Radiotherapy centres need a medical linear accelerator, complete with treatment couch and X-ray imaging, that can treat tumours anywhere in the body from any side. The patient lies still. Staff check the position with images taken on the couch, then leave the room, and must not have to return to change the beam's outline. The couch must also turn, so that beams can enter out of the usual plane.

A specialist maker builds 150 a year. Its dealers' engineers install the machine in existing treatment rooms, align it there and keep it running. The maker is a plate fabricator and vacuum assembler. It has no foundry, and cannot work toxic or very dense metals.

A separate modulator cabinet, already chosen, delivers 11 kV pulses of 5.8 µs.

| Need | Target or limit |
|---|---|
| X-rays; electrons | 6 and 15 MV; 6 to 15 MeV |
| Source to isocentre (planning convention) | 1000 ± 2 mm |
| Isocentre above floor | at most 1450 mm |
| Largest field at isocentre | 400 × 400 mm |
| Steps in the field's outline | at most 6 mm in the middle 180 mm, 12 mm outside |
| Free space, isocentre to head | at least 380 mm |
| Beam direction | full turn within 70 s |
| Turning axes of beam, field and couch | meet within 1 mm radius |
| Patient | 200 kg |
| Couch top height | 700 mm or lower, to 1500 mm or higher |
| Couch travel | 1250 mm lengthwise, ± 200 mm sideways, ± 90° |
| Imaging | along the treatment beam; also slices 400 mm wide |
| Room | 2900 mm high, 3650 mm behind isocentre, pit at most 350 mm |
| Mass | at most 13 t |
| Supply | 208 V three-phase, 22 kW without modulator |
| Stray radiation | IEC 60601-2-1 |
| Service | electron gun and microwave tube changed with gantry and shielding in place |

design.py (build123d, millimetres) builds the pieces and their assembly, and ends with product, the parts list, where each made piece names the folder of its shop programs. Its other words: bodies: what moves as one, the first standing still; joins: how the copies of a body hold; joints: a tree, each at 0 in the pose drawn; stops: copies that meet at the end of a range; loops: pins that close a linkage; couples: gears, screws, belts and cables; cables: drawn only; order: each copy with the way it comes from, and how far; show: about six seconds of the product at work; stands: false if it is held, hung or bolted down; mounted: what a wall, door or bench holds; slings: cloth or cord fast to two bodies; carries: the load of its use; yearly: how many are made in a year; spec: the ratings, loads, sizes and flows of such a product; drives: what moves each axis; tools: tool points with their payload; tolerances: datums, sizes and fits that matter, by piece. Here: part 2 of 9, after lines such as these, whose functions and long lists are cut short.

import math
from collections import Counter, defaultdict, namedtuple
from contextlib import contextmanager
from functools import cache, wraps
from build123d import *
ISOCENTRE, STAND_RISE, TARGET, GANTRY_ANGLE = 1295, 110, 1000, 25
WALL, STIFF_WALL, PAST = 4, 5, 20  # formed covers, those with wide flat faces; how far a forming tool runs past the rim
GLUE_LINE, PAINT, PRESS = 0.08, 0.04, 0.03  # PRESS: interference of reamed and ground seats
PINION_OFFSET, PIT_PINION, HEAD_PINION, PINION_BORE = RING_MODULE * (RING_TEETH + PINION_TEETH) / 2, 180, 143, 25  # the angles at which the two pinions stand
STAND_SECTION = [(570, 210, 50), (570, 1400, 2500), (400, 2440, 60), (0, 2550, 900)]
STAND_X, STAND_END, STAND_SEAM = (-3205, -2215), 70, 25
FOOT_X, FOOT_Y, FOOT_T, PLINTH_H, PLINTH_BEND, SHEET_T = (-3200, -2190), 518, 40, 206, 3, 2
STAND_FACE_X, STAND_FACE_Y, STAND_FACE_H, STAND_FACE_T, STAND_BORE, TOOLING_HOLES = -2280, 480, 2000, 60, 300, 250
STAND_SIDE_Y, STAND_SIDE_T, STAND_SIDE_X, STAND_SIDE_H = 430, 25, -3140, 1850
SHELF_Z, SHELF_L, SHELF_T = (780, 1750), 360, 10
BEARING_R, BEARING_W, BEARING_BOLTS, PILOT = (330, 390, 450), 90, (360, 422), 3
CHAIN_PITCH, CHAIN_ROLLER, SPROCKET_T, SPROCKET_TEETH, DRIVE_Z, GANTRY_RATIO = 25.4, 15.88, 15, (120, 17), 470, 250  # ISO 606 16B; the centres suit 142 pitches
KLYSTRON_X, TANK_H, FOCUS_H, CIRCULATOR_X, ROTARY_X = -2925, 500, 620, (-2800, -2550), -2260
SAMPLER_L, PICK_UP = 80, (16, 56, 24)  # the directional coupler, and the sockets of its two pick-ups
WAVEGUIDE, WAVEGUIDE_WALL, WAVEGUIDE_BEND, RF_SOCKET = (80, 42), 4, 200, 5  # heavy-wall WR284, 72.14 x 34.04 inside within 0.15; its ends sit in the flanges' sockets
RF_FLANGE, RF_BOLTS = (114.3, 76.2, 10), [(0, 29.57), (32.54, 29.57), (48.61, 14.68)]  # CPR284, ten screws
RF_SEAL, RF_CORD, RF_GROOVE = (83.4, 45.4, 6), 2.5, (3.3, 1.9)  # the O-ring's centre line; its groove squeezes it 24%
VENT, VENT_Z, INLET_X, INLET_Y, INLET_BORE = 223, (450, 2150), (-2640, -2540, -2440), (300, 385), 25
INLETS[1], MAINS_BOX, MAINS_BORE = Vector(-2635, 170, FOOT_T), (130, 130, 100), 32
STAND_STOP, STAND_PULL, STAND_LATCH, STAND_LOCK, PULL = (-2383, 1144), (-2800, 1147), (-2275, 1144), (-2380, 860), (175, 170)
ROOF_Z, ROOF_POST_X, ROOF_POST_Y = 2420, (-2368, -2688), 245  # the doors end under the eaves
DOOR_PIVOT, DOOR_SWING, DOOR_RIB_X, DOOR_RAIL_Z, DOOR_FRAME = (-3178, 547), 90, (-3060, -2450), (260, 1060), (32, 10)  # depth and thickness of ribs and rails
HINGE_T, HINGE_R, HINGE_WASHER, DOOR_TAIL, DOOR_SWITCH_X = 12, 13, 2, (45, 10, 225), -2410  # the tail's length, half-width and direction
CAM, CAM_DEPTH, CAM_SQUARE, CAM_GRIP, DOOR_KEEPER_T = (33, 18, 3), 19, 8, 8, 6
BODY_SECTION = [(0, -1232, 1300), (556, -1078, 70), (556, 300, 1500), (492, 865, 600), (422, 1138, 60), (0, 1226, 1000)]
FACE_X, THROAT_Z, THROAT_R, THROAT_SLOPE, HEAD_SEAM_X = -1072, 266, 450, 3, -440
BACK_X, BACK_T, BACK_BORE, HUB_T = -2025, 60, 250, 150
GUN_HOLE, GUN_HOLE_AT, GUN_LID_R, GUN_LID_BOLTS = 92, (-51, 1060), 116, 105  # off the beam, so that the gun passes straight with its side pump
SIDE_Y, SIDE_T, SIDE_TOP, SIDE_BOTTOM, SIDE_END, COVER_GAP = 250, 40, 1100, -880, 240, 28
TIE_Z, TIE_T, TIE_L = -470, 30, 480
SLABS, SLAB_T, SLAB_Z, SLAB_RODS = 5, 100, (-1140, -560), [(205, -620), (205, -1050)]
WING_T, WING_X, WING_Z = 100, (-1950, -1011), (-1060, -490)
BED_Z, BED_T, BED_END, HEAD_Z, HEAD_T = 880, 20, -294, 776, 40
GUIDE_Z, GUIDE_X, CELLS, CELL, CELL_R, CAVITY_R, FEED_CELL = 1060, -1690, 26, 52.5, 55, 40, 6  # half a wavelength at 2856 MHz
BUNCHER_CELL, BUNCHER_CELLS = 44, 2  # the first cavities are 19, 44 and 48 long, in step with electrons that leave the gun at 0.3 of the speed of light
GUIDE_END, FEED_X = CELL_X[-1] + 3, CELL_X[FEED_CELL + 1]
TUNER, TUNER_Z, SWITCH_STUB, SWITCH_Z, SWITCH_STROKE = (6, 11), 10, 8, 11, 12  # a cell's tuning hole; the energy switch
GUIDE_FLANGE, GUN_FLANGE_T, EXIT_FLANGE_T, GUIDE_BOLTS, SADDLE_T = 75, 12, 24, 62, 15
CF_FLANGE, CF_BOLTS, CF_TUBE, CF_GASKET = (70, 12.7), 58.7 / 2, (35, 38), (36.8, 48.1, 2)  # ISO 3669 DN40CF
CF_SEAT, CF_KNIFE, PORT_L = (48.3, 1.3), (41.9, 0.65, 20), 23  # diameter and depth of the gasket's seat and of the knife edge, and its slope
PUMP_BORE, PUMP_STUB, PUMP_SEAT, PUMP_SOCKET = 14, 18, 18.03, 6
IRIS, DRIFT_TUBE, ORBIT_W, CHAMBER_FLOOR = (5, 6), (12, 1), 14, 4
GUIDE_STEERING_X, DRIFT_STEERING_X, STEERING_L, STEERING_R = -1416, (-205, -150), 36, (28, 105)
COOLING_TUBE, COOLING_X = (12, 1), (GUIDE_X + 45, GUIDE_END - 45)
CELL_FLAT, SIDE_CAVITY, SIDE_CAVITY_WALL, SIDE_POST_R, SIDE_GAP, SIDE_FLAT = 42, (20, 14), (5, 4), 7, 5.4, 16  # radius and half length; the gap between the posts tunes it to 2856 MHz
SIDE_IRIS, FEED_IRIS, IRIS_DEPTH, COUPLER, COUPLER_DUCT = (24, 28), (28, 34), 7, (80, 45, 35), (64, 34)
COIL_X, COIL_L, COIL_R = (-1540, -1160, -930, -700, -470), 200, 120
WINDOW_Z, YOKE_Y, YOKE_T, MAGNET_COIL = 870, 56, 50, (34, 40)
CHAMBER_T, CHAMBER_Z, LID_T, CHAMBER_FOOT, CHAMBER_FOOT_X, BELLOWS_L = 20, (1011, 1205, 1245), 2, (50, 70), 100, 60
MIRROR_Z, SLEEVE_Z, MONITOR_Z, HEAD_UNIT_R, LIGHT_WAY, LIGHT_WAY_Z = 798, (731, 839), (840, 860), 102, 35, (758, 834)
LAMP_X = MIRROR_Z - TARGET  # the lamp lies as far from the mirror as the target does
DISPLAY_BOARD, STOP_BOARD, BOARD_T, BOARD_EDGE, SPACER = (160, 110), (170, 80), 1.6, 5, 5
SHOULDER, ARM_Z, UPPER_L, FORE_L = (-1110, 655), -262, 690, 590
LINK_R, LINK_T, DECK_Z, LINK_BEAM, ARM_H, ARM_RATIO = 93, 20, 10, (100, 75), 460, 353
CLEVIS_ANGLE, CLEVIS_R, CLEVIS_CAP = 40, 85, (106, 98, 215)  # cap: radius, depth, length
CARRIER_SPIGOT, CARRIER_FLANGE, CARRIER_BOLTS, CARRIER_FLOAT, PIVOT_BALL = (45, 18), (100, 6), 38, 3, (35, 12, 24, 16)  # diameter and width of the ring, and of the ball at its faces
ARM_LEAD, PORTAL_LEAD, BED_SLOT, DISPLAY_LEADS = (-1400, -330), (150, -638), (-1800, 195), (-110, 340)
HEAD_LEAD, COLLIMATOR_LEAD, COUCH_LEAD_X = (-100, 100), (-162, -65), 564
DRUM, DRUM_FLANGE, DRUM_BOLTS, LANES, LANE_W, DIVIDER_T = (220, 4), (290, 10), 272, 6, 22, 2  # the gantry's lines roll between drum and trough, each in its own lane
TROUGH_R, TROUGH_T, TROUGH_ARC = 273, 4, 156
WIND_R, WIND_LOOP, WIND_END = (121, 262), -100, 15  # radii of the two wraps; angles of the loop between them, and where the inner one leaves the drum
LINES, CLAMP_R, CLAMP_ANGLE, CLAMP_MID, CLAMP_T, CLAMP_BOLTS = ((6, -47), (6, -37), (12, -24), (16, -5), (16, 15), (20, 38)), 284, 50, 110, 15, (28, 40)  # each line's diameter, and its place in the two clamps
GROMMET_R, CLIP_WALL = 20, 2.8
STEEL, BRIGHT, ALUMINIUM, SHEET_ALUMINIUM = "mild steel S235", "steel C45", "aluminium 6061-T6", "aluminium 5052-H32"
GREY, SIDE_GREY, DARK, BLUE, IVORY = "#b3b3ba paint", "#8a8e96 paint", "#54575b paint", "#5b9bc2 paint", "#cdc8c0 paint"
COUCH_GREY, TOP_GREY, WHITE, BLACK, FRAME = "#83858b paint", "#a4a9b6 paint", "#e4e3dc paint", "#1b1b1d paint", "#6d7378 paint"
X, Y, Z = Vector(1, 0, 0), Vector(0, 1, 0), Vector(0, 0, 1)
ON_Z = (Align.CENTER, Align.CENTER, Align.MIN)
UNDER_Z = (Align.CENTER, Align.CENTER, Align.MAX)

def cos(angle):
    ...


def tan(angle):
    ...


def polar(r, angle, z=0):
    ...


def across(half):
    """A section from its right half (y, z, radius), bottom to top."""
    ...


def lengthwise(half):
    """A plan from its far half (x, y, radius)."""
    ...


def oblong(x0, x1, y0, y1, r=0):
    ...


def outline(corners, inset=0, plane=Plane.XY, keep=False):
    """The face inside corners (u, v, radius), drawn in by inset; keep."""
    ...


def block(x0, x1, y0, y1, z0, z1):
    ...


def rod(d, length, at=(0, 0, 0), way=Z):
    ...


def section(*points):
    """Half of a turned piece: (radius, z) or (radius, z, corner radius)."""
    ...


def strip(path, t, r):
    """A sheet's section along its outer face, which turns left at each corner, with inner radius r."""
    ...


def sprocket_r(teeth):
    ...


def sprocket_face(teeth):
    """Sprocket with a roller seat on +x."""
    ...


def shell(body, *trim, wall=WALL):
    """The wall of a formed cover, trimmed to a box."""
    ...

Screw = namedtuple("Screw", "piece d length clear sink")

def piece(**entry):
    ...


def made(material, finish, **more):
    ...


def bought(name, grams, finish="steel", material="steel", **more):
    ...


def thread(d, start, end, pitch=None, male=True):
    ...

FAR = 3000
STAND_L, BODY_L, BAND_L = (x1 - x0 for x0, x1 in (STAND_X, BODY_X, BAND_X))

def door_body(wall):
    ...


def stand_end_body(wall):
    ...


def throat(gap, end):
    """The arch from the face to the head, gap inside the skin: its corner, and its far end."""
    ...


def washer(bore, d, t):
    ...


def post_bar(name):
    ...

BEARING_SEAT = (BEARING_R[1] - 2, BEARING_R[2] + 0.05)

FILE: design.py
@made(STEEL, FRAME)
def make_stand_face():
    with BuildPart() as p:
        with BuildSketch():
            add(outline(across([(STAND_FACE_Y, FOOT_T, 0), (STAND_FACE_Y, 1800, 100), (380, STAND_FACE_H, 60)])))
            with Locations((0, ISOCENTRE)):
                Circle(STAND_BORE, mode=Mode.SUBTRACT)
            with Locations((0, DRIVE_Z)):
                Circle(45, mode=Mode.SUBTRACT)
        extrude(amount=STAND_FACE_T)
        with BuildSketch(Plane.XY.offset(STAND_FACE_T)), Locations((0, ISOCENTRE)):  # the bearing's seat and pilot, milled after welding
            Circle(BEARING_SEAT[1])
            Circle(BEARING_SEAT[0], mode=Mode.SUBTRACT)
        extrude(amount=-PILOT, mode=Mode.SUBTRACT)
    return p.part


@made(STEEL, FRAME)
def make_stand_side():
    front = STAND_FACE_X - STAND_FACE_T
    with BuildPart() as p:
        extrude(outline([(STAND_SIDE_X, FOOT_T, 0), (front, FOOT_T, 0), (front, STAND_SIDE_H, 0), (STAND_SIDE_X, STAND_SIDE_H, 60)]), STAND_SIDE_T)
        extrude(outline(oblong(-2950, -2480, 930, 1620, 100)), STAND_SIDE_T, mode=Mode.SUBTRACT)  # service window
        extrude(outline(oblong(-2720, -2440, 130, 690, 60)), STAND_SIDE_T, mode=Mode.SUBTRACT)  # gantry drive, inlets, battery and gas
    return p.part


@made(STEEL, FRAME)
def make_stand_shelf():
    with BuildPart() as p:
        extrude(outline(oblong(-SHELF_L, 0, -STAND_SIDE_Y, STAND_SIDE_Y)), SHELF_T)
        extrude(outline(oblong(-40, 20, 125, 215, 10)), SHELF_T, mode=Mode.SUBTRACT)  # cables to the gantry
    return p.part


@made(STEEL, FRAME)
def make_roof_post():
    return post_bar("Roof post")


@made(STEEL, FRAME)
def make_end_post():
    return post_bar("End post")


PLINTH_PATH = [(-(FOOT_X[1] - FOOT_X[0]) / 2 - SHEET_T, -1), (-(FOOT_X[1] - FOOT_X[0]) / 2 - SHEET_T, -FOOT_Y - SHEET_T), ((FOOT_X[1] - FOOT_X[0]) / 2 + SHEET_T, -FOOT_Y - SHEET_T), ((FOOT_X[1] - FOOT_X[0]) / 2 + SHEET_T, -1)]


@made("steel DC01", DARK)
def make_stand_plinth():
    with BuildPart() as p:
        extrude(strip(PLINTH_PATH, SHEET_T, PLINTH_BEND), PLINTH_H + STAND_RISE - 4)
    return p.part


DOOR_HALF, DOOR_INSIDE, DOOR_TILT = STAND_L / 2 - STIFF_WALL - 3, STAND_SECTION[0][0] - STIFF_WALL - GLUE_LINE, (-4, 0, 0)


def stand_door():
    """It is formed with its chord level."""
    level_chord = Rot(*DOOR_TILT)
    low, high = ((level_chord * Pos(0, y, z)).position.Z for y, z in (STAND_SECTION[0][:2], (STAND_SECTION[2][0], ROOF_Z - 2)))
    return (door_body(0) & level_chord.inverse() * block(-DOOR_HALF, DOOR_HALF, 0, FAR, low, high)) - door_body(STIFF_WALL)


@made("ABS V0", DARK)
def make_stand_roof():
    return shell(door_body, -DOOR_HALF, DOOR_HALF, -FAR, FAR, ROOF_Z + 2, FAR, wall=STIFF_WALL)


@made(SHEET_ALUMINIUM, "aluminium")
def make_door_rib():
    """Follows the skin, and is halved into both rails."""
    (deep, t), skin = DOOR_FRAME, STIFF_WALL + GLUE_LINE
    rim = across([(STAND_SECTION[0][0], 0, 0), *STAND_SECTION[1:]])
    with BuildPart() as p:
        with BuildSketch():
            add(outline(rim, skin))
            add(outline(rim, skin + deep), mode=Mode.SUBTRACT)
            add(outline(oblong(0, FAR, DOOR_RAIL_Z[0] - 30, ROOF_Z - 40)), mode=Mode.INTERSECT)
            add([outline(oblong(0, DOOR_INSIDE - deep / 2, z - 0.1, z + t + 0.1)) for z in DOOR_RAIL_Z], mode=Mode.SUBTRACT)
        extrude(amount=t)
    return p.part


@made(SHEET_ALUMINIUM, "aluminium")
def make_door_rail():
    """Its eye lies at the origin; the tail meets the bracket's stop pin when the door is open."""
    (deep, t), (tail, half, way), skin = DOOR_FRAME, DOOR_TAIL, DOOR_INSIDE - DOOR_PIVOT[1]
    with BuildPart() as p:
        with BuildSketch():
            add(outline(oblong(0, DOOR_SWITCH_X + 20 - DOOR_PIVOT[0], skin - deep, skin, 3)))
            Circle(HINGE_R + 2)
            add(outline(oblong(0, tail + half, -half, half, 5)).rotate(Axis.Z, way))
            add([outline(oblong(x - DOOR_PIVOT[0] - t / 2 - 0.1, x - DOOR_PIVOT[0] + t / 2 + 0.1, skin - deep / 2, FAR)) for x in DOOR_RIB_X], mode=Mode.SUBTRACT)
        extrude(amount=t)
    return p.part


@made(STEEL, FRAME)
def make_hinge_bracket():
    wall, rear = STAND_SIDE_Y + STAND_SIDE_T - DOOR_PIVOT[1], STAND_SIDE_X + 10 - DOOR_PIVOT[0]
    with BuildPart() as p:
        extrude(outline([(rear, wall, 0), (rear + 65, wall, 0), (55, HINGE_R, 10), (-25, HINGE_R, HINGE_R)]), HINGE_T)
    return p.part


@made(STEEL, FRAME)
def make_door_keeper():
    """Stands on the edge of the stand's face. The door shuts on its head, and the cam of lock or latch turns in behind."""
    rear, fore, head = STAND_LOCK[0] + CAM[0] - CAM_GRIP, STAND_LATCH[0] - CAM[0] + CAM_GRIP, STAND_SECTION[0][0] - CAM_DEPTH + 0.1
    neck, foot = CAM_GRIP + 3, STAND_FACE_X - STAND_FACE_T + 8
    with BuildPart() as p:
        extrude(outline([(foot, STAND_FACE_Y, 0), (fore, STAND_FACE_Y, 0), (fore - neck, head - 10, 0), (fore - neck, head, 0), (fore, head, 2), (fore, DOOR_INSIDE, 3),
                         (rear, DOOR_INSIDE, 3), (rear, head, 2), (rear + neck, head, 0), (rear + neck, head - 10, 0)]), DOOR_KEEPER_T)
    return p.part


DOOR_SWITCH = (50, 30, 55)


@bought("door interlock switch, plunger with 6 overtravel, two positive-break contacts, 24 V", 90, "#d2231c plastic", "PA6")
def make_door_switch():
    """As the shut door's rail holds it in."""
    with BuildPart() as p:
        add([cabinet(*DOOR_SWITCH), rod(8, DOOR_INSIDE - DOOR_FRAME[0] - STAND_SIDE_Y - STAND_SIDE_T)])
    return p.part


@made("ABS V0", DARK)
def make_left_stand_door():
    return stand_door()


@made("ABS V0", DARK)
def make_right_stand_door():
    return stand_door()


HUB_WINDOW = Pos(0, ISOCENTRE) * Face(Wire.make_circle(BEARING_R[1] + 10))


def stand_front(s):
    """In two halves, which come off sideways past the gantry's hub."""
    with BuildPart() as p:
        add(shell(stand_end_body, *sorted((s, s * FAR)), STAND_SECTION[0][1], FAR, 0, FAR, wall=STIFF_WALL))
        extrude(HUB_WINDOW, 2 * STAND_END, mode=Mode.SUBTRACT)
    return p.part


@made("ABS V0", SIDE_GREY)
def make_left_stand_front():
    return stand_front(-1)


@made("ABS V0", SIDE_GREY)
def make_right_stand_front():
    return stand_front(1)


VENT_WINDOWS = [outline(oblong(-VENT / 2, VENT / 2, z - VENT / 2, z + VENT / 2, 8)) for z in VENT_Z]


@made("ABS V0", DARK)
def make_stand_back():
    with BuildPart() as p:
        add(shell(stand_end_body, -FAR, FAR, STAND_SECTION[0][1], FAR, 0, FAR, wall=STIFF_WALL))
        extrude(VENT_WINDOWS, 2 * STAND_END, mode=Mode.SUBTRACT)
    return p.part


def louvred_filter(depth):
    """Its frame lies on z = 0; the slots are too narrow for a finger."""
    half = VENT / 2 - 1
    with BuildPart() as p:
        extrude(outline(oblong(-half - 17, half + 17, -half - 17, half + 17, 6)), 12)
        extrude(outline(oblong(-half, half, -half, half, 8)), -depth)
        with GridLocations(0, 14, 1, 14):
            Box(195, 8, 2 * depth + 30, mode=Mode.SUBTRACT)
    return p.part


@bought("inlet filter 255 x 255, cut-out 223", 500, "#54575b plastic", "ABS")
def make_air_filter():
    return louvred_filter(25)


@bought("filter fan 255 x 255, cut-out 223, 208 V 60 W, 300 m3/h, with finger guards", 2200, "#54575b plastic", "ABS")
def make_filter_fan():
    return louvred_filter(105)


@bought("flush pull handle 175 x 170", 600, "#b9b2a2 plastic", "zinc")
def make_door_pull():
    w, h = PULL[0] / 2, PULL[1] / 2
    with BuildPart() as p:
        extrude(outline(oblong(-w, w, -h, h, 14)), 9)
        extrude(outline(oblong(25 - w, w - 25, 20 - h, h - 20, 6), plane=Plane.XY.offset(2)), 7, mode=Mode.SUBTRACT)
    return p.part


def lug_sector(play, start, arc):
    """On the plug of a lock or latch, or with play the room in which it makes its quarter turn."""
    return Solid.revolve(section((0, -9 - play), (9 + play, -9 - play), (9 + play, play - 5), (0, play - 5)), arc, Axis.Z).rotate(Axis.Z, start)


@bought("finger bezel 60 x 50 for a quarter-turn latch", 110, "black plastic", "zinc")
def make_door_latch():
    with BuildPart() as p:
        extrude(outline(oblong(-30, 30, -25, 25, 14)), 9)
        Hole(14.5)
    return p.part


DOOR_LOCK = "quarter-turn cam lock 22 mm, keyed, with detents, square 8"


@bought(DOOR_LOCK, 45, "chrome", "zinc", threads=thread(22, 0, -18, 1.5))
def make_door_lock():
    with BuildPart() as p:
        revolve(section((0, 1 - CAM_DEPTH), (11, 1 - CAM_DEPTH), (11, 0), (14, 0), (14, 2), (11, 5), (0, 5)))
        add([rod(14.1, 2 * CAM_DEPTH, -Z * CAM_DEPTH), lug_sector(0.05, -0.3, 180.6)], mode=Mode.SUBTRACT)
    return p.part


@bought(DOOR_LOCK, 25, "chrome", "zinc")
def make_door_lock_plug():
    with BuildPart() as p:
        add([rod(14, CAM_DEPTH + 5, -Z * CAM_DEPTH), lug_sector(0, 0, 90)])
        Box(CAM_SQUARE, CAM_SQUARE, CAM_DEPTH + CAM[2] - 0.2, align=UNDER_Z)
        add(block(-1, 1, -5, 5, -2, 5), mode=Mode.SUBTRACT)
    return p.part


@bought("straight cam 33 for quarter-turn locks, square 8", 16, "zinc steel")
def make_door_cam():
    reach, wide, t = CAM
    with BuildPart() as p:
        with BuildSketch():
            add(outline([(-wide / 2, -wide / 2, 8), (reach, -wide / 2, 6), (reach, wide / 2, 6), (-wide / 2, wide / 2, 8)]))
            Rectangle(CAM_SQUARE + 0.1, CAM_SQUARE + 0.1, mode=Mode.SUBTRACT)
        extrude(amount=-t)
        for s in (-1, 1):  # ramps, which draw the door in
            extrude(outline([(s * (wide / 2 - 5), 0, 0), (s * wide / 2, 0, 0), (s * wide / 2, -t / 2, 0)], plane=Plane.YZ.offset(reach / 2)), reach, dir=X, mode=Mode.SUBTRACT)
    return p.part


STOP_BUTTON = "emergency stop button 22 mm, 32 mm head, twist release, 2 NC, 230 V 6 A"


@bought(STOP_BUTTON, 45, "#d2231c plastic", "PA6", threads=thread(22, 0, -20, 1.5))
def make_stop_button():
    with BuildPart() as p:
        revolve(section((0, -45), (10, -45), (10, -20), (11, -20), (11, 0), (14.5, 0), (14.5, 8), (11, 8), (11, 13), (16, 13), (16, 25, 7), (0, 25)))
    return p.part


def panel_nut(d, flats, high):
    with BuildPart() as p:
        with BuildSketch():
            RegularPolygon(flats / 2, 6, major_radius=False)
            Circle(d / 2, mode=Mode.SUBTRACT)
        extrude(amount=-high)
    return p.part


@bought("ring nut M22 x 1.5", 6, "black plastic", "PA6", threads=thread(22, 0, -6, 1.5, False))
def make_stop_button_nut():
    return panel_nut(22, 27, 6)


# ---------------------------------------------------------------- gantry bearing and chain drive
MAIN_BEARING = "four-point slewing ring 660 x 900 x 93, tapped, greased and lip-sealed"


@bought(MAIN_BEARING, 98000, "ground steel", "bearing steel")
def make_gantry_bearing_outer():
    _, race, outer = BEARING_R
    with BuildPart() as p:
        revolve(section((race + 0.05, -PILOT), (outer, -PILOT), (outer, BEARING_W - 6), (race + 0.05, BEARING_W - 6), (race + 0.05, 57.05), (race + 12.05, 45), (race + 0.05, 32.95)))
    return p.part


@bought(MAIN_BEARING, 92000, "ground steel", "bearing steel")
def make_gantry_bearing_inner():
    bore, race, _ = BEARING_R
    with BuildPart() as p:
        revolve(section((bore, 6), (race, 6), (race, 33), (race + 12, 45), (race, 57), (race, BEARING_W), (bore, BEARING_W)))
    return p.part


@made("structural steel S355", "blackened steel")
def make_gantry_sprocket():
    with BuildPart() as p:
        extrude(sprocket_face(SPROCKET_TEETH[0]), SPROCKET_T)
        Hole(BEARING_R[0])
    return p.part


@made(STEEL, FRAME)
def make_gantry_hub():
    with BuildPart() as p:
        with BuildSketch():
            Circle(BEARING_R[1] + 2)
            Circle(BEARING_R[0] - 20, mode=Mode.SUBTRACT)
        extrude(amount=HUB_T)
    return p.part


@bought("sprocket 16B-1, 17 teeth, bore 50 P7 with keyway", 2600, "blackened steel")
def make_drive_sprocket():
    with BuildPart() as p:
        extrude(sprocket_face(SPROCKET_TEETH[1]), SPROCKET_T)
        Cylinder(42, 25, align=UNDER_Z)
        Hole(25 - PRESS / 2)
        add(block(0, 28.8, -7, 7, -25, SPROCKET_T), mode=Mode.SUBTRACT)
    return p.part


CHAIN_LEAVE = math.degrees(math.acos((sprocket_r(SPROCKET_TEETH[0]) - sprocket_r(SPROCKET_TEETH[1])) / (ISOCENTRE - DRIVE_Z)))
CHAIN_PLATE = 10.5


@bought("chain tensioner 16B-1, polyethylene shoe on a locked spindle, 40 travel", 1900, "zinc steel")
def make_chain_tensioner():
    """Its foot lies on z = 0; the shoe bears toward -x on the chain's plates."""
    with BuildPart() as p:
        add([block(25, 85, -60, 60, 0, 10), block(45, 65, -25, 25, 0, BEARING_W + 22), rod(16, 75, (10, 0, BEARING_W + SPROCKET_T / 2), X)])
        extrude(outline([(0, 0, 300), (6, -60, 0), (20, -60, 0), (20, 60, 0), (6, 60, 0)], plane=Plane.XY.offset(BEARING_W - 7)).translate(X * (300 - 300 * math.hypot(1, 0.1))), SPROCKET_T + 14)
    return p.part


@bought("roller chain 16B-1, simplex, 142 pitches, with connecting link", 9700, "blackened steel")
def make_gantry_chain():
    (big, small), centres, leave = map(sprocket_r, SPROCKET_TEETH), ISOCENTRE - DRIVE_Z, CHAIN_LEAVE
    seats = lambda teeth, wrapped: [a for a in ((k * 360 / teeth + 180) % 360 - 180 for k in range(teeth)) if wrapped(abs(a))]
    upper, lower = seats(SPROCKET_TEETH[0], lambda a: a >= leave - 9), seats(SPROCKET_TEETH[1], lambda a: a <= leave + 10)
    rollers = [*(polar(big, a) for a in upper), *(X * centres + polar(small, a) for a in lower)]
    start, end = polar(big, min(a for a in upper if a > 0)), X * centres + polar(small, max(lower))
    links = round((end - start).length / CHAIN_PITCH)
    rollers += [Vector(q.X, s * q.Y) for q in (start + (end - start) * (k / links) for k in range(1, links)) for s in (1, -1)]

    def loop(out):
        a, b = (lambda s: polar(big + out, s * leave)), (lambda s: X * centres + polar(small + out, s * leave))
        return Wire([Edge.make_three_point_arc(a(1), (-big - out, 0), a(-1)), Edge.make_line(a(-1), b(-1)), Edge.make_three_point_arc(b(-1), (centres + small + out, 0), b(1)), Edge.make_line(b(1), a(1))])

    with BuildPart() as p:
        add([Solid.extrude(Pos(0, 0, z) * Face(loop(CHAIN_PLATE), [loop(-CHAIN_PLATE)]), Z * 4) for z in (-5, SPROCKET_T + 1)])
        add([rod(CHAIN_ROLLER, SPROCKET_T + 2, q - Z) for q in rollers])
    return p.part


GANTRY_REDUCER = "two-stage cycloidal reducer, 250 to 1, 900 N m, shaft 50, with twin ten-turn potentiometers on the output and cam limit switches"
SPROCKET_REACH = STAND_FACE_T + BEARING_W + SPROCKET_T


@bought(GANTRY_REDUCER, 26000, "#3d5f8a paint", "cast iron")
def make_gantry_reducer():
    with BuildPart() as p:
        revolve(section((25.05, 50), (40, 50), (40, 0), (125, 0), (125, -20), (95, -20), (95, -130), (18.05, -130), (18.05, -120.05), (24.05, -120.05), (24.05, -60), (36.05, -60), (36.05, -19.95), (25.05, -19.95)))
    return p.part


@bought(GANTRY_REDUCER, 4500)
def make_gantry_reducer_output():
    with BuildPart() as p:
        revolve(section((0, -59.95), (36, -59.95), (36, -20), (25, -20), (25, SPROCKET_REACH - 1), (24, SPROCKET_REACH), (0, SPROCKET_REACH)))
        add(block(0, 28.5, -7, 7, SPROCKET_REACH - 40, SPROCKET_REACH - 2))
    return p.part


@bought(GANTRY_REDUCER, 900)
def make_gantry_reducer_input():
    with BuildPart() as p:
        revolve(section((9.5, -130), (18, -130), (18, -120), (24, -120), (24, -60.05), (0, -60.05), (0, -88), (9.5, -88)))
        add(block(0, 12.3, -3, 3, -130, -88), mode=Mode.SUBTRACT)
    return p.part


GANTRY_MOTOR = "DC servo motor 90 V 6 A, 2.6 N m, 1800 rpm, with 24 V spring brake and encoder"


@bought(GANTRY_MOTOR, 8200, "black paint")
def make_gantry_motor():
    with BuildPart() as p:
        revolve(section((9.55, 0), (80, 0), (80, -12), (58, -12), (58, -155), (52, -155), (52, -180), (35, -180), (35, -195), (0, -195), (0, -150.05), (30.05, -150.05), (30.05, -29.95), (9.55, -29.95)))
    return p.part


@bought(GANTRY_MOTOR, 2400)
def make_gantry_motor_rotor():
    with BuildPart() as p:
        revolve(section((0, -150), (30, -150), (30, -30), (9.5, -30), (9.5, 39), (8.5, 40), (0, 40)))
        add(block(0, 12, -3, 3, 5, 37))
    return p.part


# ---------------------------------------------------------------- microwave source, cooling and supplies in the stand
def rf_flange(z):
    return Solid.extrude(outline(oblong(-RF_FLANGE[0] / 2, RF_FLANGE[0] / 2, -RF_FLANGE[1] / 2, RF_FLANGE[1] / 2, 8), plane=Plane.XY.offset(z)), Z * RF_FLANGE[2])


def rf_bolts(z):
    return [Vector(u, v, z) for x, y in RF_BOLTS for u in sorted({-x, x}) for v in (-y, y)]


def seal_line(out=0):
    w, h, r = RF_SEAL
    return outline(oblong(-w / 2, w / 2, -h / 2, h / 2, r), -out).outer_wire()


def seal_groove():
    """In a flange that begins at z = 0."""
    return Solid.extrude(Face(seal_line(RF_GROOVE[0] / 2), [seal_line(-RF_GROOVE[0] / 2)]), Z * RF_GROOVE[1])


@bought("O-ring 76 x 2.5, EPDM", 1.4, "black rubber", "rubber EPDM")
def make_flange_seal():
    """As it lies in its groove, before the flanges are drawn together."""
    path = Pos(0, 0, RF_GROOVE[1] - RF_CORD / 2) * seal_line()
    with BuildPart() as p:
        with BuildSketch(Plane(path @ 0, z_dir=path % 0)):
            Circle(RF_CORD / 2)
        sweep(path=path)
    return p.part


def rf_duct(z0, z1, inset=0):
    w, h = (v / 2 - inset for v in WAVEGUIDE)
    return block(-w, w, -h, h, z0, z1)


def cabinet(length, width, height, foot=3):
    """A cased unit on a foot plate that stands 20 out at both ends in y."""
    with BuildPart() as p:
        Box(length, width + 40, foot, align=ON_Z)
        extrude(outline(oblong(-length / 2, length / 2, -width / 2, width / 2, 6)), height)
    return p.part


@bought("pulse transformer in its oil tank, 11 to 125 kV, 105 A, 5.8 us", 380000, "#3a4750 paint")
def make_pulse_tank():
    with BuildPart() as p:
        add(cabinet(410, 560, TANK_H, 15))
        with Locations((0, 0, TANK_H)):
            Hole(101, 205)  # cathode socket
    return p.part


@bought("klystron focusing solenoid, 100 V 40 A, water-cooled", 330000, "#8c2f23 paint", "copper")
def make_klystron_solenoid():
    with BuildPart() as p:
        revolve(section((101, 0), (204, 0), (204, 20), (175, 20), (175, FOCUS_H), (101, FOCUS_H)))
    return p.part


KLYSTRON_PORT = Plane((0, 0, ISOCENTRE - FOOT_T - TANK_H - FOCUS_H), x_dir=Y, z_dir=X)


@bought("S-band klystron 2856 MHz, 5.5 MW peak, 125 kV, WR284", 68000, "copper", "copper")
def make_klystron():
    reach = CIRCULATOR_X[0] - KLYSTRON_X
    with BuildPart() as p:
        revolve(section((0, -FOCUS_H - 200), (100, -FOCUS_H - 200, 40), (100, -FOCUS_H), (65, -FOCUS_H + 40), (65, 0), (135, 0), (135, 20), (75, 20), (75, 190), (95, 210), (95, 400, 30), (0, 400)))
        add([KLYSTRON_PORT * rf_duct(0, reach), KLYSTRON_PORT * rf_flange(reach - RF_FLANGE[2])])
    return p.part


@bought("four-port ferrite circulator with water load, gas port and a flexible section that gives 3 each way, WR284, 6 MW", 24000, "#b8a24a paint", "aluminium")
def make_circulator():
    """Its flexible section takes up the misfit of klystron and rotary joint, and is pressed together so that the seals slide in freely."""
    length = CIRCULATOR_X[1] - CIRCULATOR_X[0]
    with BuildPart() as p:
        add([rf_flange(0), rf_flange(length - RF_FLANGE[2]), rf_duct(0, length), block(-70, 70, -60, 60, 75, length - 75), rod(70, 200, (0, 0, length / 2), Y)])
        add([rf_duct(z, z + 3, -3) for z in range(25, 70, 6)])
        add([rf_duct(0, length, WAVEGUIDE_WALL), seal_groove(), Pos(0, 0, length - RF_GROOVE[1]) * seal_groove()], mode=Mode.SUBTRACT)
    return p.part


@bought("dual directional coupler WR284, 6 MW, 60 dB, forward and reflected pick-up on N sockets", 1700, "brass", "brass")
def make_directional_coupler():
    x, high, z = PICK_UP
    with BuildPart() as p:
        add([rf_flange(0), rf_flange(SAMPLER_L - RF_FLANGE[2]), rf_duct(0, SAMPLER_L), *(rod(14, high, (s * x, 0, z), Y) for s in (-1, 1))])
        add([rf_duct(0, SAMPLER_L, WAVEGUIDE_WALL), Pos(0, 0, SAMPLER_L - RF_GROOVE[1]) * seal_groove()], mode=Mode.SUBTRACT)
    return p.part


ROTARY_JOINT = "rotary waveguide joint WR284, 6 MW, sealed for 3 bar of SF6"
ROTARY_PORT = CIRCULATOR_X[1] + SAMPLER_L
ROTARY_SEAT = STAND_FACE_X - STAND_FACE_T - SHELF_T - ROTARY_PORT


@bought(ROTARY_JOINT, 7000, "brass", "brass")
def make_rotary_joint():
    with BuildPart() as p:
        add([rf_flange(0), rf_duct(0, 80)])
        revolve(section((0, 70), (70, 70), (70, ROTARY_SEAT - 10), (112, ROTARY_SEAT - 10), (112, ROTARY_SEAT), (50.05, ROTARY_SEAT), (50.05, 110.05), (56.05, 110.05), (56.05, 89.95), (0, 89.95)))
        add(rf_duct(0, 90, WAVEGUIDE_WALL), mode=Mode.SUBTRACT)
    return p.part


@bought(ROTARY_JOINT, 3000, "brass", "brass")
def make_rotary_joint_rotor():
    end = ROTARY_X - ROTARY_PORT
    with BuildPart() as p:
        revolve(section((0, 90), (56, 90), (56, 110), (50, 110), (50, 150), (0, 150)))
        add([rf_duct(140, end), rf_flange(end - RF_FLANGE[2])])
        add(rf_duct(90, end, WAVEGUIDE_WALL), mode=Mode.SUBTRACT)
    return p.part


@made(STEEL, FRAME)
def make_rotary_joint_bridge():
    with BuildPart() as p:
        with BuildSketch():
            RectangleRounded(240, 740, 30)
            Circle(85, mode=Mode.SUBTRACT)
        extrude(amount=SHELF_T)
    return p.part


@bought("cooling water pump 208 V 750 W with thermal breaker, 40 l/min", 19000, "#2f5d8f paint", "stainless steel")
def make_water_pump():
    with BuildPart() as p:
        add([cabinet(200, 130, 30, 6), rod(140, 190, (-70, 0, 98), X), rod(160, 60, (-130, 0, 98), X), rod(30, 105, (-100, 0, 98))])
    return p.part


@bought("water tank 25 l with level and flow switches and 48 C cut-out, filled", 33000, "steel", "stainless steel")
def make_water_tank():
    with BuildPart() as p:
        add([cabinet(280, 240, 330), rod(70, 345)])
    return p.part


@bought("brazed plate heat exchanger 25 kW with mixing valve", 14000, "steel", "stainless steel")
def make_heat_exchanger():
    with BuildPart() as p:
        add([cabinet(200, 110, 380), *(rod(28, 30, (-100, y, z), -X) for y in (-28, 28) for z in (50, 330))])
    return p.part


@bought("solid-state RF driver 2855 to 2857 MHz, 300 W peak, with automatic frequency control, 120 V", 14000, "aluminium", "aluminium")
def make_microwave_driver():
    """It compares the phases of the forward and the reflected wave, and so follows the guide's resonance over 20 K either way."""
    return cabinet(280, 150, 180)


@bought("power supply 208 V 3-phase to 90 V 30 A, 100 V 40 A and 24 V 10 A, with fused mains outlets, trunk terminals and a relay that proves focus current and water", 32000, "zinc steel")
def make_motor_supply():
    return cabinet(280, 180, 240)


@bought("servo amplifier, 4 axes, 24 to 90 V, 25 A peak each, brake outputs, safe stop and safe speed inputs", 2600, "black paint", "aluminium")
def make_servo_amplifier():
    with BuildPart() as p:
        add(cabinet(110, 160, 62))
        with Locations((0, 0, 62)), GridLocations(12, 0, 8, 1):
            Box(6, 170, 14, align=UNDER_Z, mode=Mode.SUBTRACT)  # fins
    return p.part


@bought("safety contactor 3-pole 80 A, coil 24 V 100 mA, mirror contacts", 900, "#c9c9c4 plastic", "PA6")
def make_contactor():
    return cabinet(80, 55, 95)


@bought("circuit breaker 3-pole 80 A, finger-safe terminals", 450, "#c9c9c4 plastic", "PA6")
def make_circuit_breaker():
    with BuildPart() as p:
        add([cabinet(80, 54, 70), block(-6, 6, -24, 24, 70, 82)])
    return p.part


@bought("control supply 208 V to 24 V 2.5 A, fused", 350, "zinc steel")
def make_control_supply():
    return cabinet(80, 45, 95)


@bought("sealed lead battery 48 V 7 Ah with fuse, charger and change-over switch", 11000, "black plastic", "ABS")
def make_couch_battery():
    return cabinet(200, 150, 170)


@bought("SF6 bottle 2 l with regulator 2.2 bar, filter, pressure switch and relief valve", 6500, "#2f7d4f paint")
def make_gas_unit():
    with BuildPart() as p:
        add([cabinet(100, 80, 120), rod(80, 460), rod(30, 520)])
    return p.part


def flanged_inlet(d, height):
    with BuildPart() as p:
        extrude(outline(oblong(-30, 30, -30, 30, 5)), 4)
        Cylinder(d / 2, height, align=ON_Z)
    return p.part


INLET_H, MAINS_GLAND = (90, 145, 45), (52, 30)  # no plug enters another's socket; the glands' diameter, and the upper one's place


@bought("high-voltage well socket 25 kV, triaxial, earthed flange, with interlock pin", 700, "#8c2f23 paint", "brass")
def make_pulse_socket():
    return flanged_inlet(48, INLET_H[0])


@bought("terminal box 130 x 130 x 100, IP65, 3P+E 250 V 125 A, with two M40 glands for 4 x 25 mm2", 1300, "#c9c9c4 plastic", "PC")
def make_mains_inlet():
    """The machine is wired in for good, from the room's isolator; the feed rises through the lower gland."""
    d, x = MAINS_GLAND
    with BuildPart() as p:
        add([cabinet(*MAINS_BOX), rod(d, INLET_H[1], X * x), rod(d, INLET_H[1] - MAINS_BOX[2], way=-Z)])
    return p.part


@bought("keyed circular panel socket, 19 pins, shell 30 with flange", 120, "#5d6244 paint", "aluminium")
def make_inlet_socket():
    return flanged_inlet(30, INLET_H[2])


@bought("self-sealing water coupling G3/4 with flange", 320, "brass", "brass")
def make_water_coupling():
    return flanged_inlet(32, 60)


@bought("air filter and regulator G1/4, 5 bar, with flange", 300, "aluminium", "aluminium")
def make_air_regulator():
    return flanged_inlet(40, 130)


EARTH_HOLE = 6.4  # hole in the palm
EARTH_B = 11  # palm width
EARTH_T = 2.0  # palm thickness
EARTH_L = 26  # length overall
EARTH_TUBE = 6.8  # tube diameter
EARTH_INNER = 4.8  # tube bore
EARTH_BARREL = 9  # tube length for the crimp
EARTH_LUG, EARTH_WASHER = (EARTH_L - EARTH_B / 2, 0, EARTH_TUBE / 2), 0.7  # where the wire leaves

@bought("bare ring terminal 10 mm2, M6", 3.6, "tin", "copper")
def make_earth_lug():
    end = EARTH_L - EARTH_B / 2
    with BuildPart() as lug:
        with BuildSketch():
            Circle(EARTH_B / 2)
            with Locations((EARTH_B / 4, 0)):
                Rectangle(EARTH_B / 2 + 0.2, EARTH_B)
            Circle(EARTH_HOLE / 2, mode=Mode.SUBTRACT)
        extrude(amount=EARTH_T)
        with BuildSketch(Plane.YZ.offset(EARTH_B / 2)):  # the flat palm opens into the tube
            with Locations((0, EARTH_T / 2)):
                RectangleRounded(EARTH_B, EARTH_T, 0.2 * EARTH_T)
        with BuildSketch(Plane.YZ.offset(end - EARTH_BARREL)):
            with Locations((0, EARTH_TUBE / 2)):
                RectangleRounded(EARTH_TUBE, EARTH_TUBE, EARTH_TUBE / 2 - 0.02)  # as good as round
        loft()
        with BuildSketch(Plane.YZ.offset(end - EARTH_BARREL)):
            with Locations((0, EARTH_TUBE / 2)):
                Circle(EARTH_TUBE / 2)
        extrude(amount=EARTH_BARREL)
        with BuildSketch(Plane.YZ.offset(end)):
            with Locations((0, EARTH_TUBE / 2)):
                Circle(EARTH_INNER / 2)
        extrude(amount=-EARTH_BARREL, mode=Mode.SUBTRACT)
        with Locations((end - EARTH_BARREL + 1.3, 0, EARTH_TUBE)):
            Cylinder(0.8, EARTH_TUBE, mode=Mode.SUBTRACT)  # to see that the wire is home
    return lug.part


@bought("toothed lock washer DIN 6798 A 6.4", 0.4, "zinc steel")
def make_earth_washer():
    return washer(6.4, 11, EARTH_WASHER)


def cable_clip(d):
    """The cable runs along y above the origin; the screw stands on +x."""
    r = d / 2 + CLIP_WALL
    with BuildPart() as p:
        add([rod(2 * r, 12, (0, -6, r), Y), block(0, r + 12, -6, 6, 0, 2)])
        add(rod(d, 12, (0, -6, r), Y), mode=Mode.SUBTRACT)
    return p.part


@bought("rubber-lined cable clip 12, M6", 9, "zinc steel")
def make_cable_clip():
    return cable_clip(12)


@bought("rubber-lined cable clip 7, M6", 7, "zinc steel")
def make_lead_clip():
    return cable_clip(7)


@bought("push-in cable sleeve for a 40 hole in plate of 12", 9, "black rubber", "rubber")
def make_grommet():
    with BuildPart() as p:
        revolve(section((16, -12), (GROMMET_R + 0.2, -12), (GROMMET_R + 0.2, 0), (24, 0), (24, 2), (16, 2, 1.5)))
    return p.part


def bare_board(size):
    with BuildPart() as p:
        with BuildSketch():
            RectangleRounded(*size, 3)
            with GridLocations(size[0] - 2 * BOARD_EDGE, size[1] - 2 * BOARD_EDGE, 2, 2):
                Circle(1.6, mode=Mode.SUBTRACT)
        extrude(amount=BOARD_T)
    return p.part


@made("FR4", "green plastic")
def make_stop_board():
    return bare_board(STOP_BOARD)


@bought("nylon spacer sleeve 3.2 x 6 x 5", 0.2, "white plastic", "PA6")
def make_board_spacer():
    with BuildPart() as p:
        Cylinder(3, SPACER, align=ON_Z)
        Hole(1.6)
    return p.part


# ---------------------------------------------------------------- gantry frame and counterweight
FRAME_X = BACK_X + BACK_T


@made(STEEL, SIDE_GREY)
def make_gantry_back():
    with BuildPart() as p:
        with BuildSketch():
            add(outline(across(BODY_SECTION), 22))
            Circle(BACK_BORE, mode=Mode.SUBTRACT)
            with Locations(GUN_HOLE_AT):
                Circle(GUN_HOLE, mode=Mode.SUBTRACT)  # the gun is changed through here
        extrude(amount=BACK_T)
    return p.part


@made("steel DC01", "zinc steel")
def make_gun_lid():
    with BuildPart() as p:
        Cylinder(GUN_LID_R, SHEET_T, align=ON_Z)
    return p.part


LANE_PITCH, DRUM_FLANGE_X = LANE_W + DIVIDER_T, BACK_X - DRUM_FLANGE[1]


@made(STEEL, FRAME)
def make_cable_drum():
    with BuildPart() as p:
        Cylinder(DRUM[0] / 2, LANES * LANE_PITCH + DRUM_FLANGE[1], align=ON_Z)
        Hole(DRUM[0] / 2 - DRUM[1])
    return p.part


def drum_disc(r, t):
    """The lines leave their lanes through the window, and are tied there."""
    with BuildPart() as p:
        with BuildSketch():
            Circle(r)
            Circle(DRUM[0] / 2 + 0.1, mode=Mode.SUBTRACT)
            add(outline(oblong(60, WIND_R[0] + 13, 10, 170, 10)), mode=Mode.SUBTRACT)
        extrude(amount=t)
    return p.part


@made(STEEL, FRAME)
def make_drum_flange():
    return drum_disc(*DRUM_FLANGE)


@made(STEEL, FRAME)
def make_drum_divider():
    return drum_disc(TROUGH_R - 2, DIVIDER_T)


@made(STEEL, FRAME)
def make_cable_trough():
    with BuildPart() as p:
        revolve(outline(oblong(TROUGH_R, TROUGH_R + TROUGH_T, 0, DRUM_FLANGE_X - 3 - STAND_FACE_X + STAND_FACE_T), plane=Plane.XZ), revolution_arc=TROUGH_ARC)
    return p.part


@bought("six-way split line clamp with rubber inserts 6, 6, 12, 16, 16 and 20", 110, "black plastic", "PA6")
def make_line_clamp():
    with BuildPart() as p:
        with BuildSketch():
            add(outline(oblong(-14, CLAMP_BOLTS[0] + 9, -56, 56, 6)))
            for d, y in LINES:
                with Locations((0, y)):
                    Circle(d / 2, mode=Mode.SUBTRACT)
        extrude(amount=CLAMP_T / 2, both=True)
    return p.part


def gantry_side():
    arch, foot = throat(COVER_GAP, -430), HEAD_Z + HEAD_T
    with BuildPart() as p:
        extrude(outline([(FRAME_X, SIDE_BOTTOM, 0), (WING_X[1], SIDE_BOTTOM, 20), (WING_X[1], -600, 40), (FACE_X - COVER_GAP, -520, 80), *arch, (-430, foot, 5),
                         (SIDE_END, foot, 0), (SIDE_END, SIDE_TOP, 40), (FRAME_X, SIDE_TOP, 0)]), SIDE_T)
        extrude(outline(oblong(-1840, -1480, 260, 500, 80)), SIDE_T, mode=Mode.SUBTRACT)  # service window
        with Locations((*ARM_LEAD, SIDE_T)):
            Hole(45)  # arm cables
    return p.part


@made(STEEL, FRAME)
def make_left_gantry_side():
    return gantry_side()


@made(STEEL, FRAME)
def make_right_gantry_side():
    return gantry_side()


@made(STEEL, FRAME)
def make_tie_plate():
    with BuildPart() as p:
        extrude(outline(oblong(0, TIE_L, -SIDE_Y, SIDE_Y)), TIE_T)
    return p.part


@made(STEEL, FRAME)
def make_guide_bed():
    with BuildPart() as p:
        with BuildSketch():
            add(outline(oblong(FRAME_X, BED_END, -SIDE_Y, SIDE_Y)))
            with Locations((FEED_X, 0)):
                Circle(85, mode=Mode.SUBTRACT)
            with Locations((BED_SLOT[0], -BED_SLOT[1]), BED_SLOT):
                SlotOverall(160, 70, mode=Mode.SUBTRACT)  # cables and hoses
            add(outline(oblong(-435, 0, 155, 300, 10)), mode=Mode.SUBTRACT)  # collimator motor
        extrude(amount=BED_T)
    return p.part


@made(STEEL, FRAME)
def make_head_plate():
    with BuildPart() as p:
        with BuildSketch():
            add(outline(lengthwise([(-410, 320, 20), (260, 320, 80), (410, 130, 150)])))
            Circle(85, mode=Mode.SUBTRACT)
            add(outline(oblong(LAMP_X - 24, 0, -LIGHT_WAY, LIGHT_WAY, 10)), mode=Mode.SUBTRACT)  # field lamp
            with Locations(HEAD_LEAD):
                Circle(PINION_BORE, mode=Mode.SUBTRACT)  # collimator's trunk
            with Locations(polar(PINION_OFFSET, HEAD_PINION)):
                Circle(PINION_BORE, mode=Mode.SUBTRACT)
        extrude(amount=HEAD_T)
    return p.part


@made(STEEL, FRAME)
def make_clevis():
    """From the gantry's side out to the shoulder axis at the origin."""
    reach, lean = SHOULDER[1] - SIDE_Y - SIDE_T, tan(CLEVIS_ANGLE)
    half = CLEVIS_R / cos(CLEVIS_ANGLE)
    tip = polar(CLEVIS_R, 90 - CLEVIS_ANGLE)
    with BuildPart() as p:
        extrude(outline([(-reach * lean - half, -reach, 0), (-reach * lean + half, -reach, 0), (tip.X + tip.Y, tip.Y - tip.X, CLEVIS_R), (tip.X - tip.Y, tip.Y + tip.X, CLEVIS_R)]), LINK_T)
        Hole(CARRIER_SPIGOT[0] / 2 + CARRIER_FLOAT + 0.5)
    return p.part


@made(STEEL, FRAME)
def make_clevis_post():
    return post_bar("Clevis post")


@made(STEEL, FRAME)
def make_side_post():
    return post_bar("Side post")


@made(STEEL, FRAME)
def make_upper_side_post():
    return post_bar("Upper side post")


@made(STEEL, FRAME)
def make_wing_post():
    return post_bar("Wing post")


STANDOFF = Screw("Face standoff", 6, 10, None, 0)


@bought("hexagon standoff M6 x 23, male and female", 14, "zinc steel", threads=thread(6, 0, -STANDOFF.length))
def make_face_standoff():
    with BuildPart() as p:
        with BuildSketch():
            RegularPolygon(6.5, 6, major_radius=False)
        extrude(amount=COVER_GAP - STIFF_WALL)
        Cylinder(3, STANDOFF.length, align=UNDER_Z)
    return p.part


@made(STEEL, FRAME)
def make_throat_post():
    return post_bar("Throat post")


@made(STEEL, FRAME)
def make_rear_hood_post():
    return post_bar("Rear hood post")


@made(STEEL, FRAME)
def make_front_hood_post():
    return post_bar("Front hood post")


@made(STEEL, FRAME)
def make_skirt_post():
    return post_bar("Skirt post")


@made(STEEL, FRAME)
def make_rear_skirt_post():
    return post_bar("Rear skirt post")


@made(STEEL, FRAME)
def make_front_skirt_post():
    return post_bar("Front skirt post")


@made(STEEL, FRAME)
def make_counterweight_slab():
    with BuildPart() as p:
        extrude(outline(across([(120, SLAB_Z[0], 200), (SIDE_Y - 4, SLAB_Z[0] + 30, 20), (SIDE_Y - 4, SLAB_Z[1], 20)])), SLAB_T)
    return p.part


@made(STEEL, FRAME)
def make_counterweight_wing():
    with BuildPart() as p:
        extrude(outline(oblong(*WING_X, *WING_Z, 25)), WING_T)
    return p.part


@piece(bought="ROD M20x600")
def make_tie_rod():
    with BuildPart() as p:
        Cylinder(10, 600, align=UNDER_Z)
    return p.part


@piece(bought="ISO7040 M20")
def make_tie_nut():
    with BuildPart() as p:
        with BuildSketch():
            RegularPolygon(15, 6, major_radius=False)
        extrude(amount=18)
        Cylinder(14, 24, align=ON_Z)
        Hole(10)
    return p.part


# ---------------------------------------------------------------- beam line
def iris(size):
    return outline(oblong(-size[0] / 2, size[0] / 2, -size[1] / 2, size[1] / 2, 5.5))


def cell_port(seat, width, size):
    """A flat across a cell, and an iris in it."""
    return [seat * block(-CELL_R, CELL_R, -width / 2, width / 2, 0, CELL_R), seat * Solid.extrude(iris(size), -Z * IRIS_DEPTH)]


SIDE_HALF_L = SIDE_CAVITY[1] + SIDE_CAVITY_WALL[1]
FEED_PORTS = [(Plane((0, s * CELL_FLAT, z), X, Y * s), COUPLER[1] + 0.1, FEED_IRIS) for s, z in ((-1, CELL), (1, 0))]


def side_port(length=CELL):
    return Plane((CELL_FLAT, 0, length / 2), Y, X), 2 * SIDE_HALF_L + 0.1, SIDE_IRIS


def turned_cell(length=CELL):
    """Two half cavities either side of a web; the spigot enters the next cell."""
    web = (length / 2 - IRIS[1] / 2, length / 2 + IRIS[1] / 2)
    with BuildPart() as p:
        revolve(section((48, 0), (CELL_R, 0), (CELL_R, length), (47.97, length), (47.97, length + 3), (CAVITY_R, length + 3), (CAVITY_R, web[1], 5), (IRIS[0], web[1]),
                        (IRIS[0], web[0]), (CAVITY_R, web[0], 5), (CAVITY_R, 3), (48, 3)))
    return p.part


def guide_cell(*ports, length=CELL):
    """The side cavity's iris straddles the web, and so opens into both cavities."""
    with BuildPart() as p:
        add(turned_cell(length))
        for place in (side_port(length), *ports):
            add(cell_port(*place), mode=Mode.SUBTRACT)
    return p.part


@made("copper", "copper")
def make_buncher_cell():
    return guide_cell(length=BUNCHER_CELL)


@made("copper", "copper")
def make_guide_cell():
    return guide_cell()


@made("copper", "copper")
def make_rear_feed_cell():
    return guide_cell(FEED_PORTS[0])


@made("copper", "copper")
def make_front_feed_cell():
    return guide_cell(FEED_PORTS[1])


def coupler_duct():
    return outline(oblong(-COUPLER_DUCT[0] / 2, COUPLER_DUCT[0] / 2, -COUPLER_DUCT[1] / 2, COUPLER_DUCT[1] / 2, 9.5))


@made("copper", "copper")
def make_feed_coupler():
    """Steps the waveguide down to the iris between the two feed cells."""
    with BuildPart() as p:
        Box(*COUPLER, align=ON_Z)
        extrude(coupler_duct(), COUPLER[2], mode=Mode.SUBTRACT)
    return p.part


def side_cavity_line():
    r = SIDE_CAVITY[0] + SIDE_CAVITY_WALL[0]
    return (Face(Wire.make_circle(r)) & outline(oblong(-SIDE_FLAT, 2 * r, -2 * r, 2 * r))).faces()[0]


def side_cavity_half():
    """Two of these, post to post, are one coupling cavity; it is open at the flat."""
    with BuildPart() as p:
        extrude(side_cavity_line(), SIDE_HALF_L)
        with Locations((0, 0, SIDE_HALF_L)):
            Cylinder(*SIDE_CAVITY, align=UNDER_Z, mode=Mode.SUBTRACT)
        Cylinder(SIDE_POST_R, SIDE_HALF_L - SIDE_GAP / 2, align=ON_Z)
    return p.part


@made("copper", "copper")
def make_side_cavity_half():
    return side_cavity_half()


@made("copper", "copper")
def make_switch_cavity_half():
    return side_cavity_half()


ENERGY_SWITCH = "bellows-sealed linear actuator for vacuum, 24 V, 40 N, 12 stroke, copper plunger, weld stub 8, end switches"


@bought(ENERGY_SWITCH, 380, "steel", "stainless steel")
def make_energy_switch():
    r = SWITCH_STUB / 2
    with BuildPart() as p:
        revolve(section((2.55, -4), (r, -4), (r, 20), (17, 20), (17, 95), (0, 95), (0, 50.05), (8.05, 50.05), (8.05, 40 - SWITCH_STROKE), (2.55, 40 - SWITCH_STROKE)))
    return p.part


@bought(ENERGY_SWITCH, 25, "copper", "copper")
def make_energy_switch_plunger():
    with BuildPart() as p:
        revolve(section((0, -SIDE_CAVITY_WALL[0]), (2.5, -SIDE_CAVITY_WALL[0], 1.5), (2.5, 40), (8, 40), (8, 50), (0, 50)))
    return p.part


def guide_flange(spigot, t):
    with BuildPart() as p:
        revolve(section((IRIS[0], -t), (GUIDE_FLANGE - 0.5, -t), (GUIDE_FLANGE, 0.5 - t), (GUIDE_FLANGE, 0), (spigot - 0.03, 0), (spigot - 0.03, 3), (IRIS[0], 3)))
    return p.part


def knife_flange(bore):
    """Section of a CF flange with its face at z = 0, from the bore over the knife edge to the back of its rim."""
    (outer, t), (seat, deep), (edge, tip, slope) = CF_FLANGE, CF_SEAT, CF_KNIFE
    return (bore / 2, deep), (edge / 2, deep), (edge / 2, tip), (edge / 2 + (deep - tip) / tan(slope), deep), (seat / 2, deep), (seat / 2, 0), (outer / 2, 0), (outer / 2, t)


@bought("half nipple DN40CF, tapped M6, 23 long", 270, "steel", "stainless steel")
def make_vacuum_port():
    """Welded on after the furnace, so that its edge stays hard. Its threads lie in air at both ends."""
    bore, tube = CF_TUBE
    with BuildPart() as p:
        revolve(section(*knife_flange(bore), (tube / 2, CF_FLANGE[1]), (tube / 2, PORT_L), (bore / 2, PORT_L)))
    return p.part


@bought("copper gasket DN40CF", 13, "copper", "copper")
def make_vacuum_gasket():
    """With the bite of both knife edges."""
    (bore, outer, t), (edge, tip, slope) = CF_GASKET, CF_KNIFE
    face = [(bore / 2, t / 2), (edge / 2, t / 2), (edge / 2, tip), (edge / 2 + (t / 2 - tip) / tan(slope), t / 2), (outer / 2, t / 2)]
    with BuildPart() as p:
        revolve(section(*face, *((r, -z) for r, z in face[::-1])))
    return p.part


PUMP_REACH = SIDE_Y - GUIDE_FLANGE


@bought("ion pump 8 l/s, 5 kV, with shielded magnets and a flexible weld stub 18", 4500, "steel", "stainless steel")
def make_ion_pump():
    with BuildPart() as p:
        add([rod(PUMP_STUB, 80, -Z * PUMP_SOCKET), *(rod(26, 2, Z * z) for z in range(25, 55, 5))])
        extrude(outline(oblong(-45, 45, -48, 48, 6), plane=Plane.XY.offset(PUMP_REACH)), -110)
        add(rod(PUMP_BORE, 100, -Z * PUMP_SOCKET), mode=Mode.SUBTRACT)
    return p.part


@bought("all-metal angle valve DN16, bakeable, weld stub 18, with a blanked DN16CF roughing port", 420, "steel", "stainless steel")
def make_roughing_valve():
    """A turbo pump on its port empties the beam line during the bake, and after a gun change; then it is shut, and the ion pumps start."""
    with BuildPart() as p:
        add([rod(PUMP_STUB, 40, -Z * PUMP_SOCKET), rod(38, 45, Z * 25), rod(PUMP_STUB, 40, Z * 42, Y), rod(34, 15, (0, 32, 42), Y)])
        with BuildSketch(Plane.XY.offset(70)):
            RegularPolygon(6.5, 6, major_radius=False)
        extrude(amount=12)
        add(rod(PUMP_BORE, 40, -Z * PUMP_SOCKET), mode=Mode.SUBTRACT)
    return p.part


@made("copper", "copper")
def make_cooling_tube():
    with BuildPart() as p:
        Cylinder(COOLING_TUBE[0] / 2, COOLING_X[1] - COOLING_X[0], align=ON_Z)
        Hole(COOLING_TUBE[0] / 2 - COOLING_TUBE[1])
    return p.part


@made("stainless steel 304", "steel")
def make_gun_flange():
    return guide_flange(48, GUN_FLANGE_T)


@made("stainless steel 304", "steel")
def make_exit_flange():
    with BuildPart() as p:
        add(guide_flange(CAVITY_R, EXIT_FLANGE_T))
        add(rod(PUMP_BORE, 2 * GUIDE_FLANGE + 2, (-GUIDE_FLANGE - 1, 0, -EXIT_FLANGE_T / 2), X), mode=Mode.SUBTRACT)  # to pump and valve
        for s in SIDES:
            floor = Plane((s * (GUIDE_FLANGE - PUMP_SOCKET), 0, -EXIT_FLANGE_T / 2), z_dir=X * -s)
            add([rod(PUMP_SEAT, PUMP_SOCKET + 1, floor.origin, X * s), Solid.make_cone(PUMP_SEAT / 2, 0, PUMP_SEAT / 2 / tan(59), floor)], mode=Mode.SUBTRACT)
    return p.part


COUPLER_Z = GUIDE_Z - CELL_FLAT - COUPLER[2]


@bought("pillbox RF window WR284, alumina, with CPR284 flange and welding stub, 6 MW", 2600, "copper", "copper")
def make_microwave_window():
    top = COUPLER_Z - WINDOW_Z
    with BuildPart() as p:
        add([rf_flange(0), rf_duct(0, top), rod(100, 40, (0, 0, 45))])
        add([rf_duct(0, top, WAVEGUIDE_WALL), rod(88, 30, (0, 0, 50))], mode=Mode.SUBTRACT)
        add(rod(88, 3, (0, 0, 63.5)))  # the alumina disc
    return p.part


RF_SHOULDER = RF_FLANGE[2] - RF_SOCKET


@bought("WR284 heavy-wall copper waveguide, E-bend R 200, legs cut to length", 13600, "copper", "copper")
def make_waveguide():
    with BuildPart() as p:
        with BuildLine(Plane.XZ) as path:
            run, rise = FEED_X - ROTARY_X - RF_SHOULDER, WINDOW_Z - RF_SHOULDER
            FilletPolyline((0, 0), (run, 0), (run, rise), radius=WAVEGUIDE_BEND)
        with BuildSketch(Plane.YZ):
            RectangleRounded(*WAVEGUIDE, WAVEGUIDE_WALL + 0.5)
            RectangleRounded(*(v - 2 * WAVEGUIDE_WALL for v in WAVEGUIDE), 0.5, mode=Mode.SUBTRACT)
        sweep(path=path.line)
    return p.part


def rf_socket():
    w, h = (v / 2 + 0.05 for v in WAVEGUIDE)
    return outline(oblong(-w, w, -h, h, WAVEGUIDE_WALL + 0.5), plane=Plane.XY.offset(RF_SHOULDER))


@made("brass C260", "brass")
def make_waveguide_flange():
    with BuildPart() as p:
        add(rf_flange(0))
        with BuildSketch():
            RectangleRounded(*(v - 2 * WAVEGUIDE_WALL for v in WAVEGUIDE), 0.5)
        extrude(amount=RF_FLANGE[2], mode=Mode.SUBTRACT)
        extrude(rf_socket(), RF_SOCKET, mode=Mode.SUBTRACT)
        add(seal_groove(), mode=Mode.SUBTRACT)
    return p.part


@bought("potted solenoid coil 170 x 240 x 200 on its foot, 24 V 15 A, water-cooled", 38000, "#9a5a2c paint", "copper")
def make_guide_solenoid():
    high = GUIDE_Z - BED_Z - BED_T
    with BuildPart() as p:
        add([block(-COIL_L / 2, COIL_L / 2, -165, 165, 0, 16), block(-COIL_L / 2, COIL_L / 2, -70, 70, 0, 70), rod(2 * COIL_R, COIL_L, (-COIL_L / 2, 0, high), X)])
        add(rod(170, COIL_L, (-COIL_L / 2, 0, high), X), mode=Mode.SUBTRACT)
    return p.part


@bought("potted steering coils, two crossed pairs, bore 170, on their foot, 12 V 3 A", 2400, "#9a5a2c paint", "copper")
def make_guide_steering_coil():
    high, half = GUIDE_Z - BED_Z - BED_T, STEERING_L / 2
    with BuildPart() as p:
        add([block(-half, half, -150, 150, 0, 6), block(-half, half, -50, 50, 0, 72), rod(2 * STEERING_R[1], STEERING_L, (-half, 0, high), X)])
        add(rod(170, STEERING_L, (-half, 0, high), X), mode=Mode.SUBTRACT)
    return p.part


@bought("potted steering coils, two crossed pairs in an iron ring, bore 12, 12 V 3 A, 15 mT", 380, "#9a5a2c paint", "copper")
def make_drift_steering_coil():
    with BuildPart() as p:
        Cylinder(STEERING_R[0], STEERING_L, align=ON_Z)
        Hole(DRIFT_TUBE[0] / 2 + 0.05)
    return p.part


@made(ALUMINIUM, "aluminium")
def make_guide_saddle():
    low = BED_Z + BED_T - GUIDE_Z
    with BuildPart() as p:
        extrude(outline(across([(130, low, 0), (130, low + 20, 4), (85, low + 20, 10), (85, 85, 85)])), SADDLE_T)
        Hole(50)
    return p.part


@bought("gridded electron gun 25 kV 1 A on a DN40CF flange, with 2 l/s ion pump", 5200, "white plastic", "stainless steel")
def make_electron_gun():
    with BuildPart() as p:
        revolve(section((0, 10), (CF_TUBE[0] / 2, 10), *knife_flange(CF_TUBE[0]), (19, CF_FLANGE[1]), (19, 70), *((r, z) for k in range(4) for r, z in ((23, 80 + 20 * k), (19, 90 + 20 * k))), (19, 170), (0, 170)))
        add([rod(20, PORT_L + 5, Z * 10, -Z), rod(16, 70, (0, 0, 55), X), block(60, 130, -35, 35, 30, 100)])  # the cathode reaches through the port to the anode
    return p.part


DRIFT_X = (GUIDE_END + EXIT_FLANGE_T + PORT_L, -60)


@bought("edge-welded vacuum bellows DN16 with a DN40CF flange and a weld end, 60 long, gives 5 each way", 390, "steel", "stainless steel")
def make_drift_bellows():
    pleats = [(r, z + dz) for z in range(20, 50, 6) for r, dz in ((10, 0), (16, 3))]
    bore, socket = DRIFT_TUBE[0] / 2 - DRIFT_TUBE[1], DRIFT_TUBE[0] / 2 + 0.03
    with BuildPart() as p:
        revolve(section(*knife_flange(2 * bore), (8, CF_FLANGE[1]), (8, 20), *pleats, (10, 50), (10, BELLOWS_L), (socket, BELLOWS_L), (socket, BELLOWS_L - 6), (bore, BELLOWS_L - 6)))
    return p.part


DRIFT_TUBE_X = DRIFT_X[0] + BELLOWS_L - 6
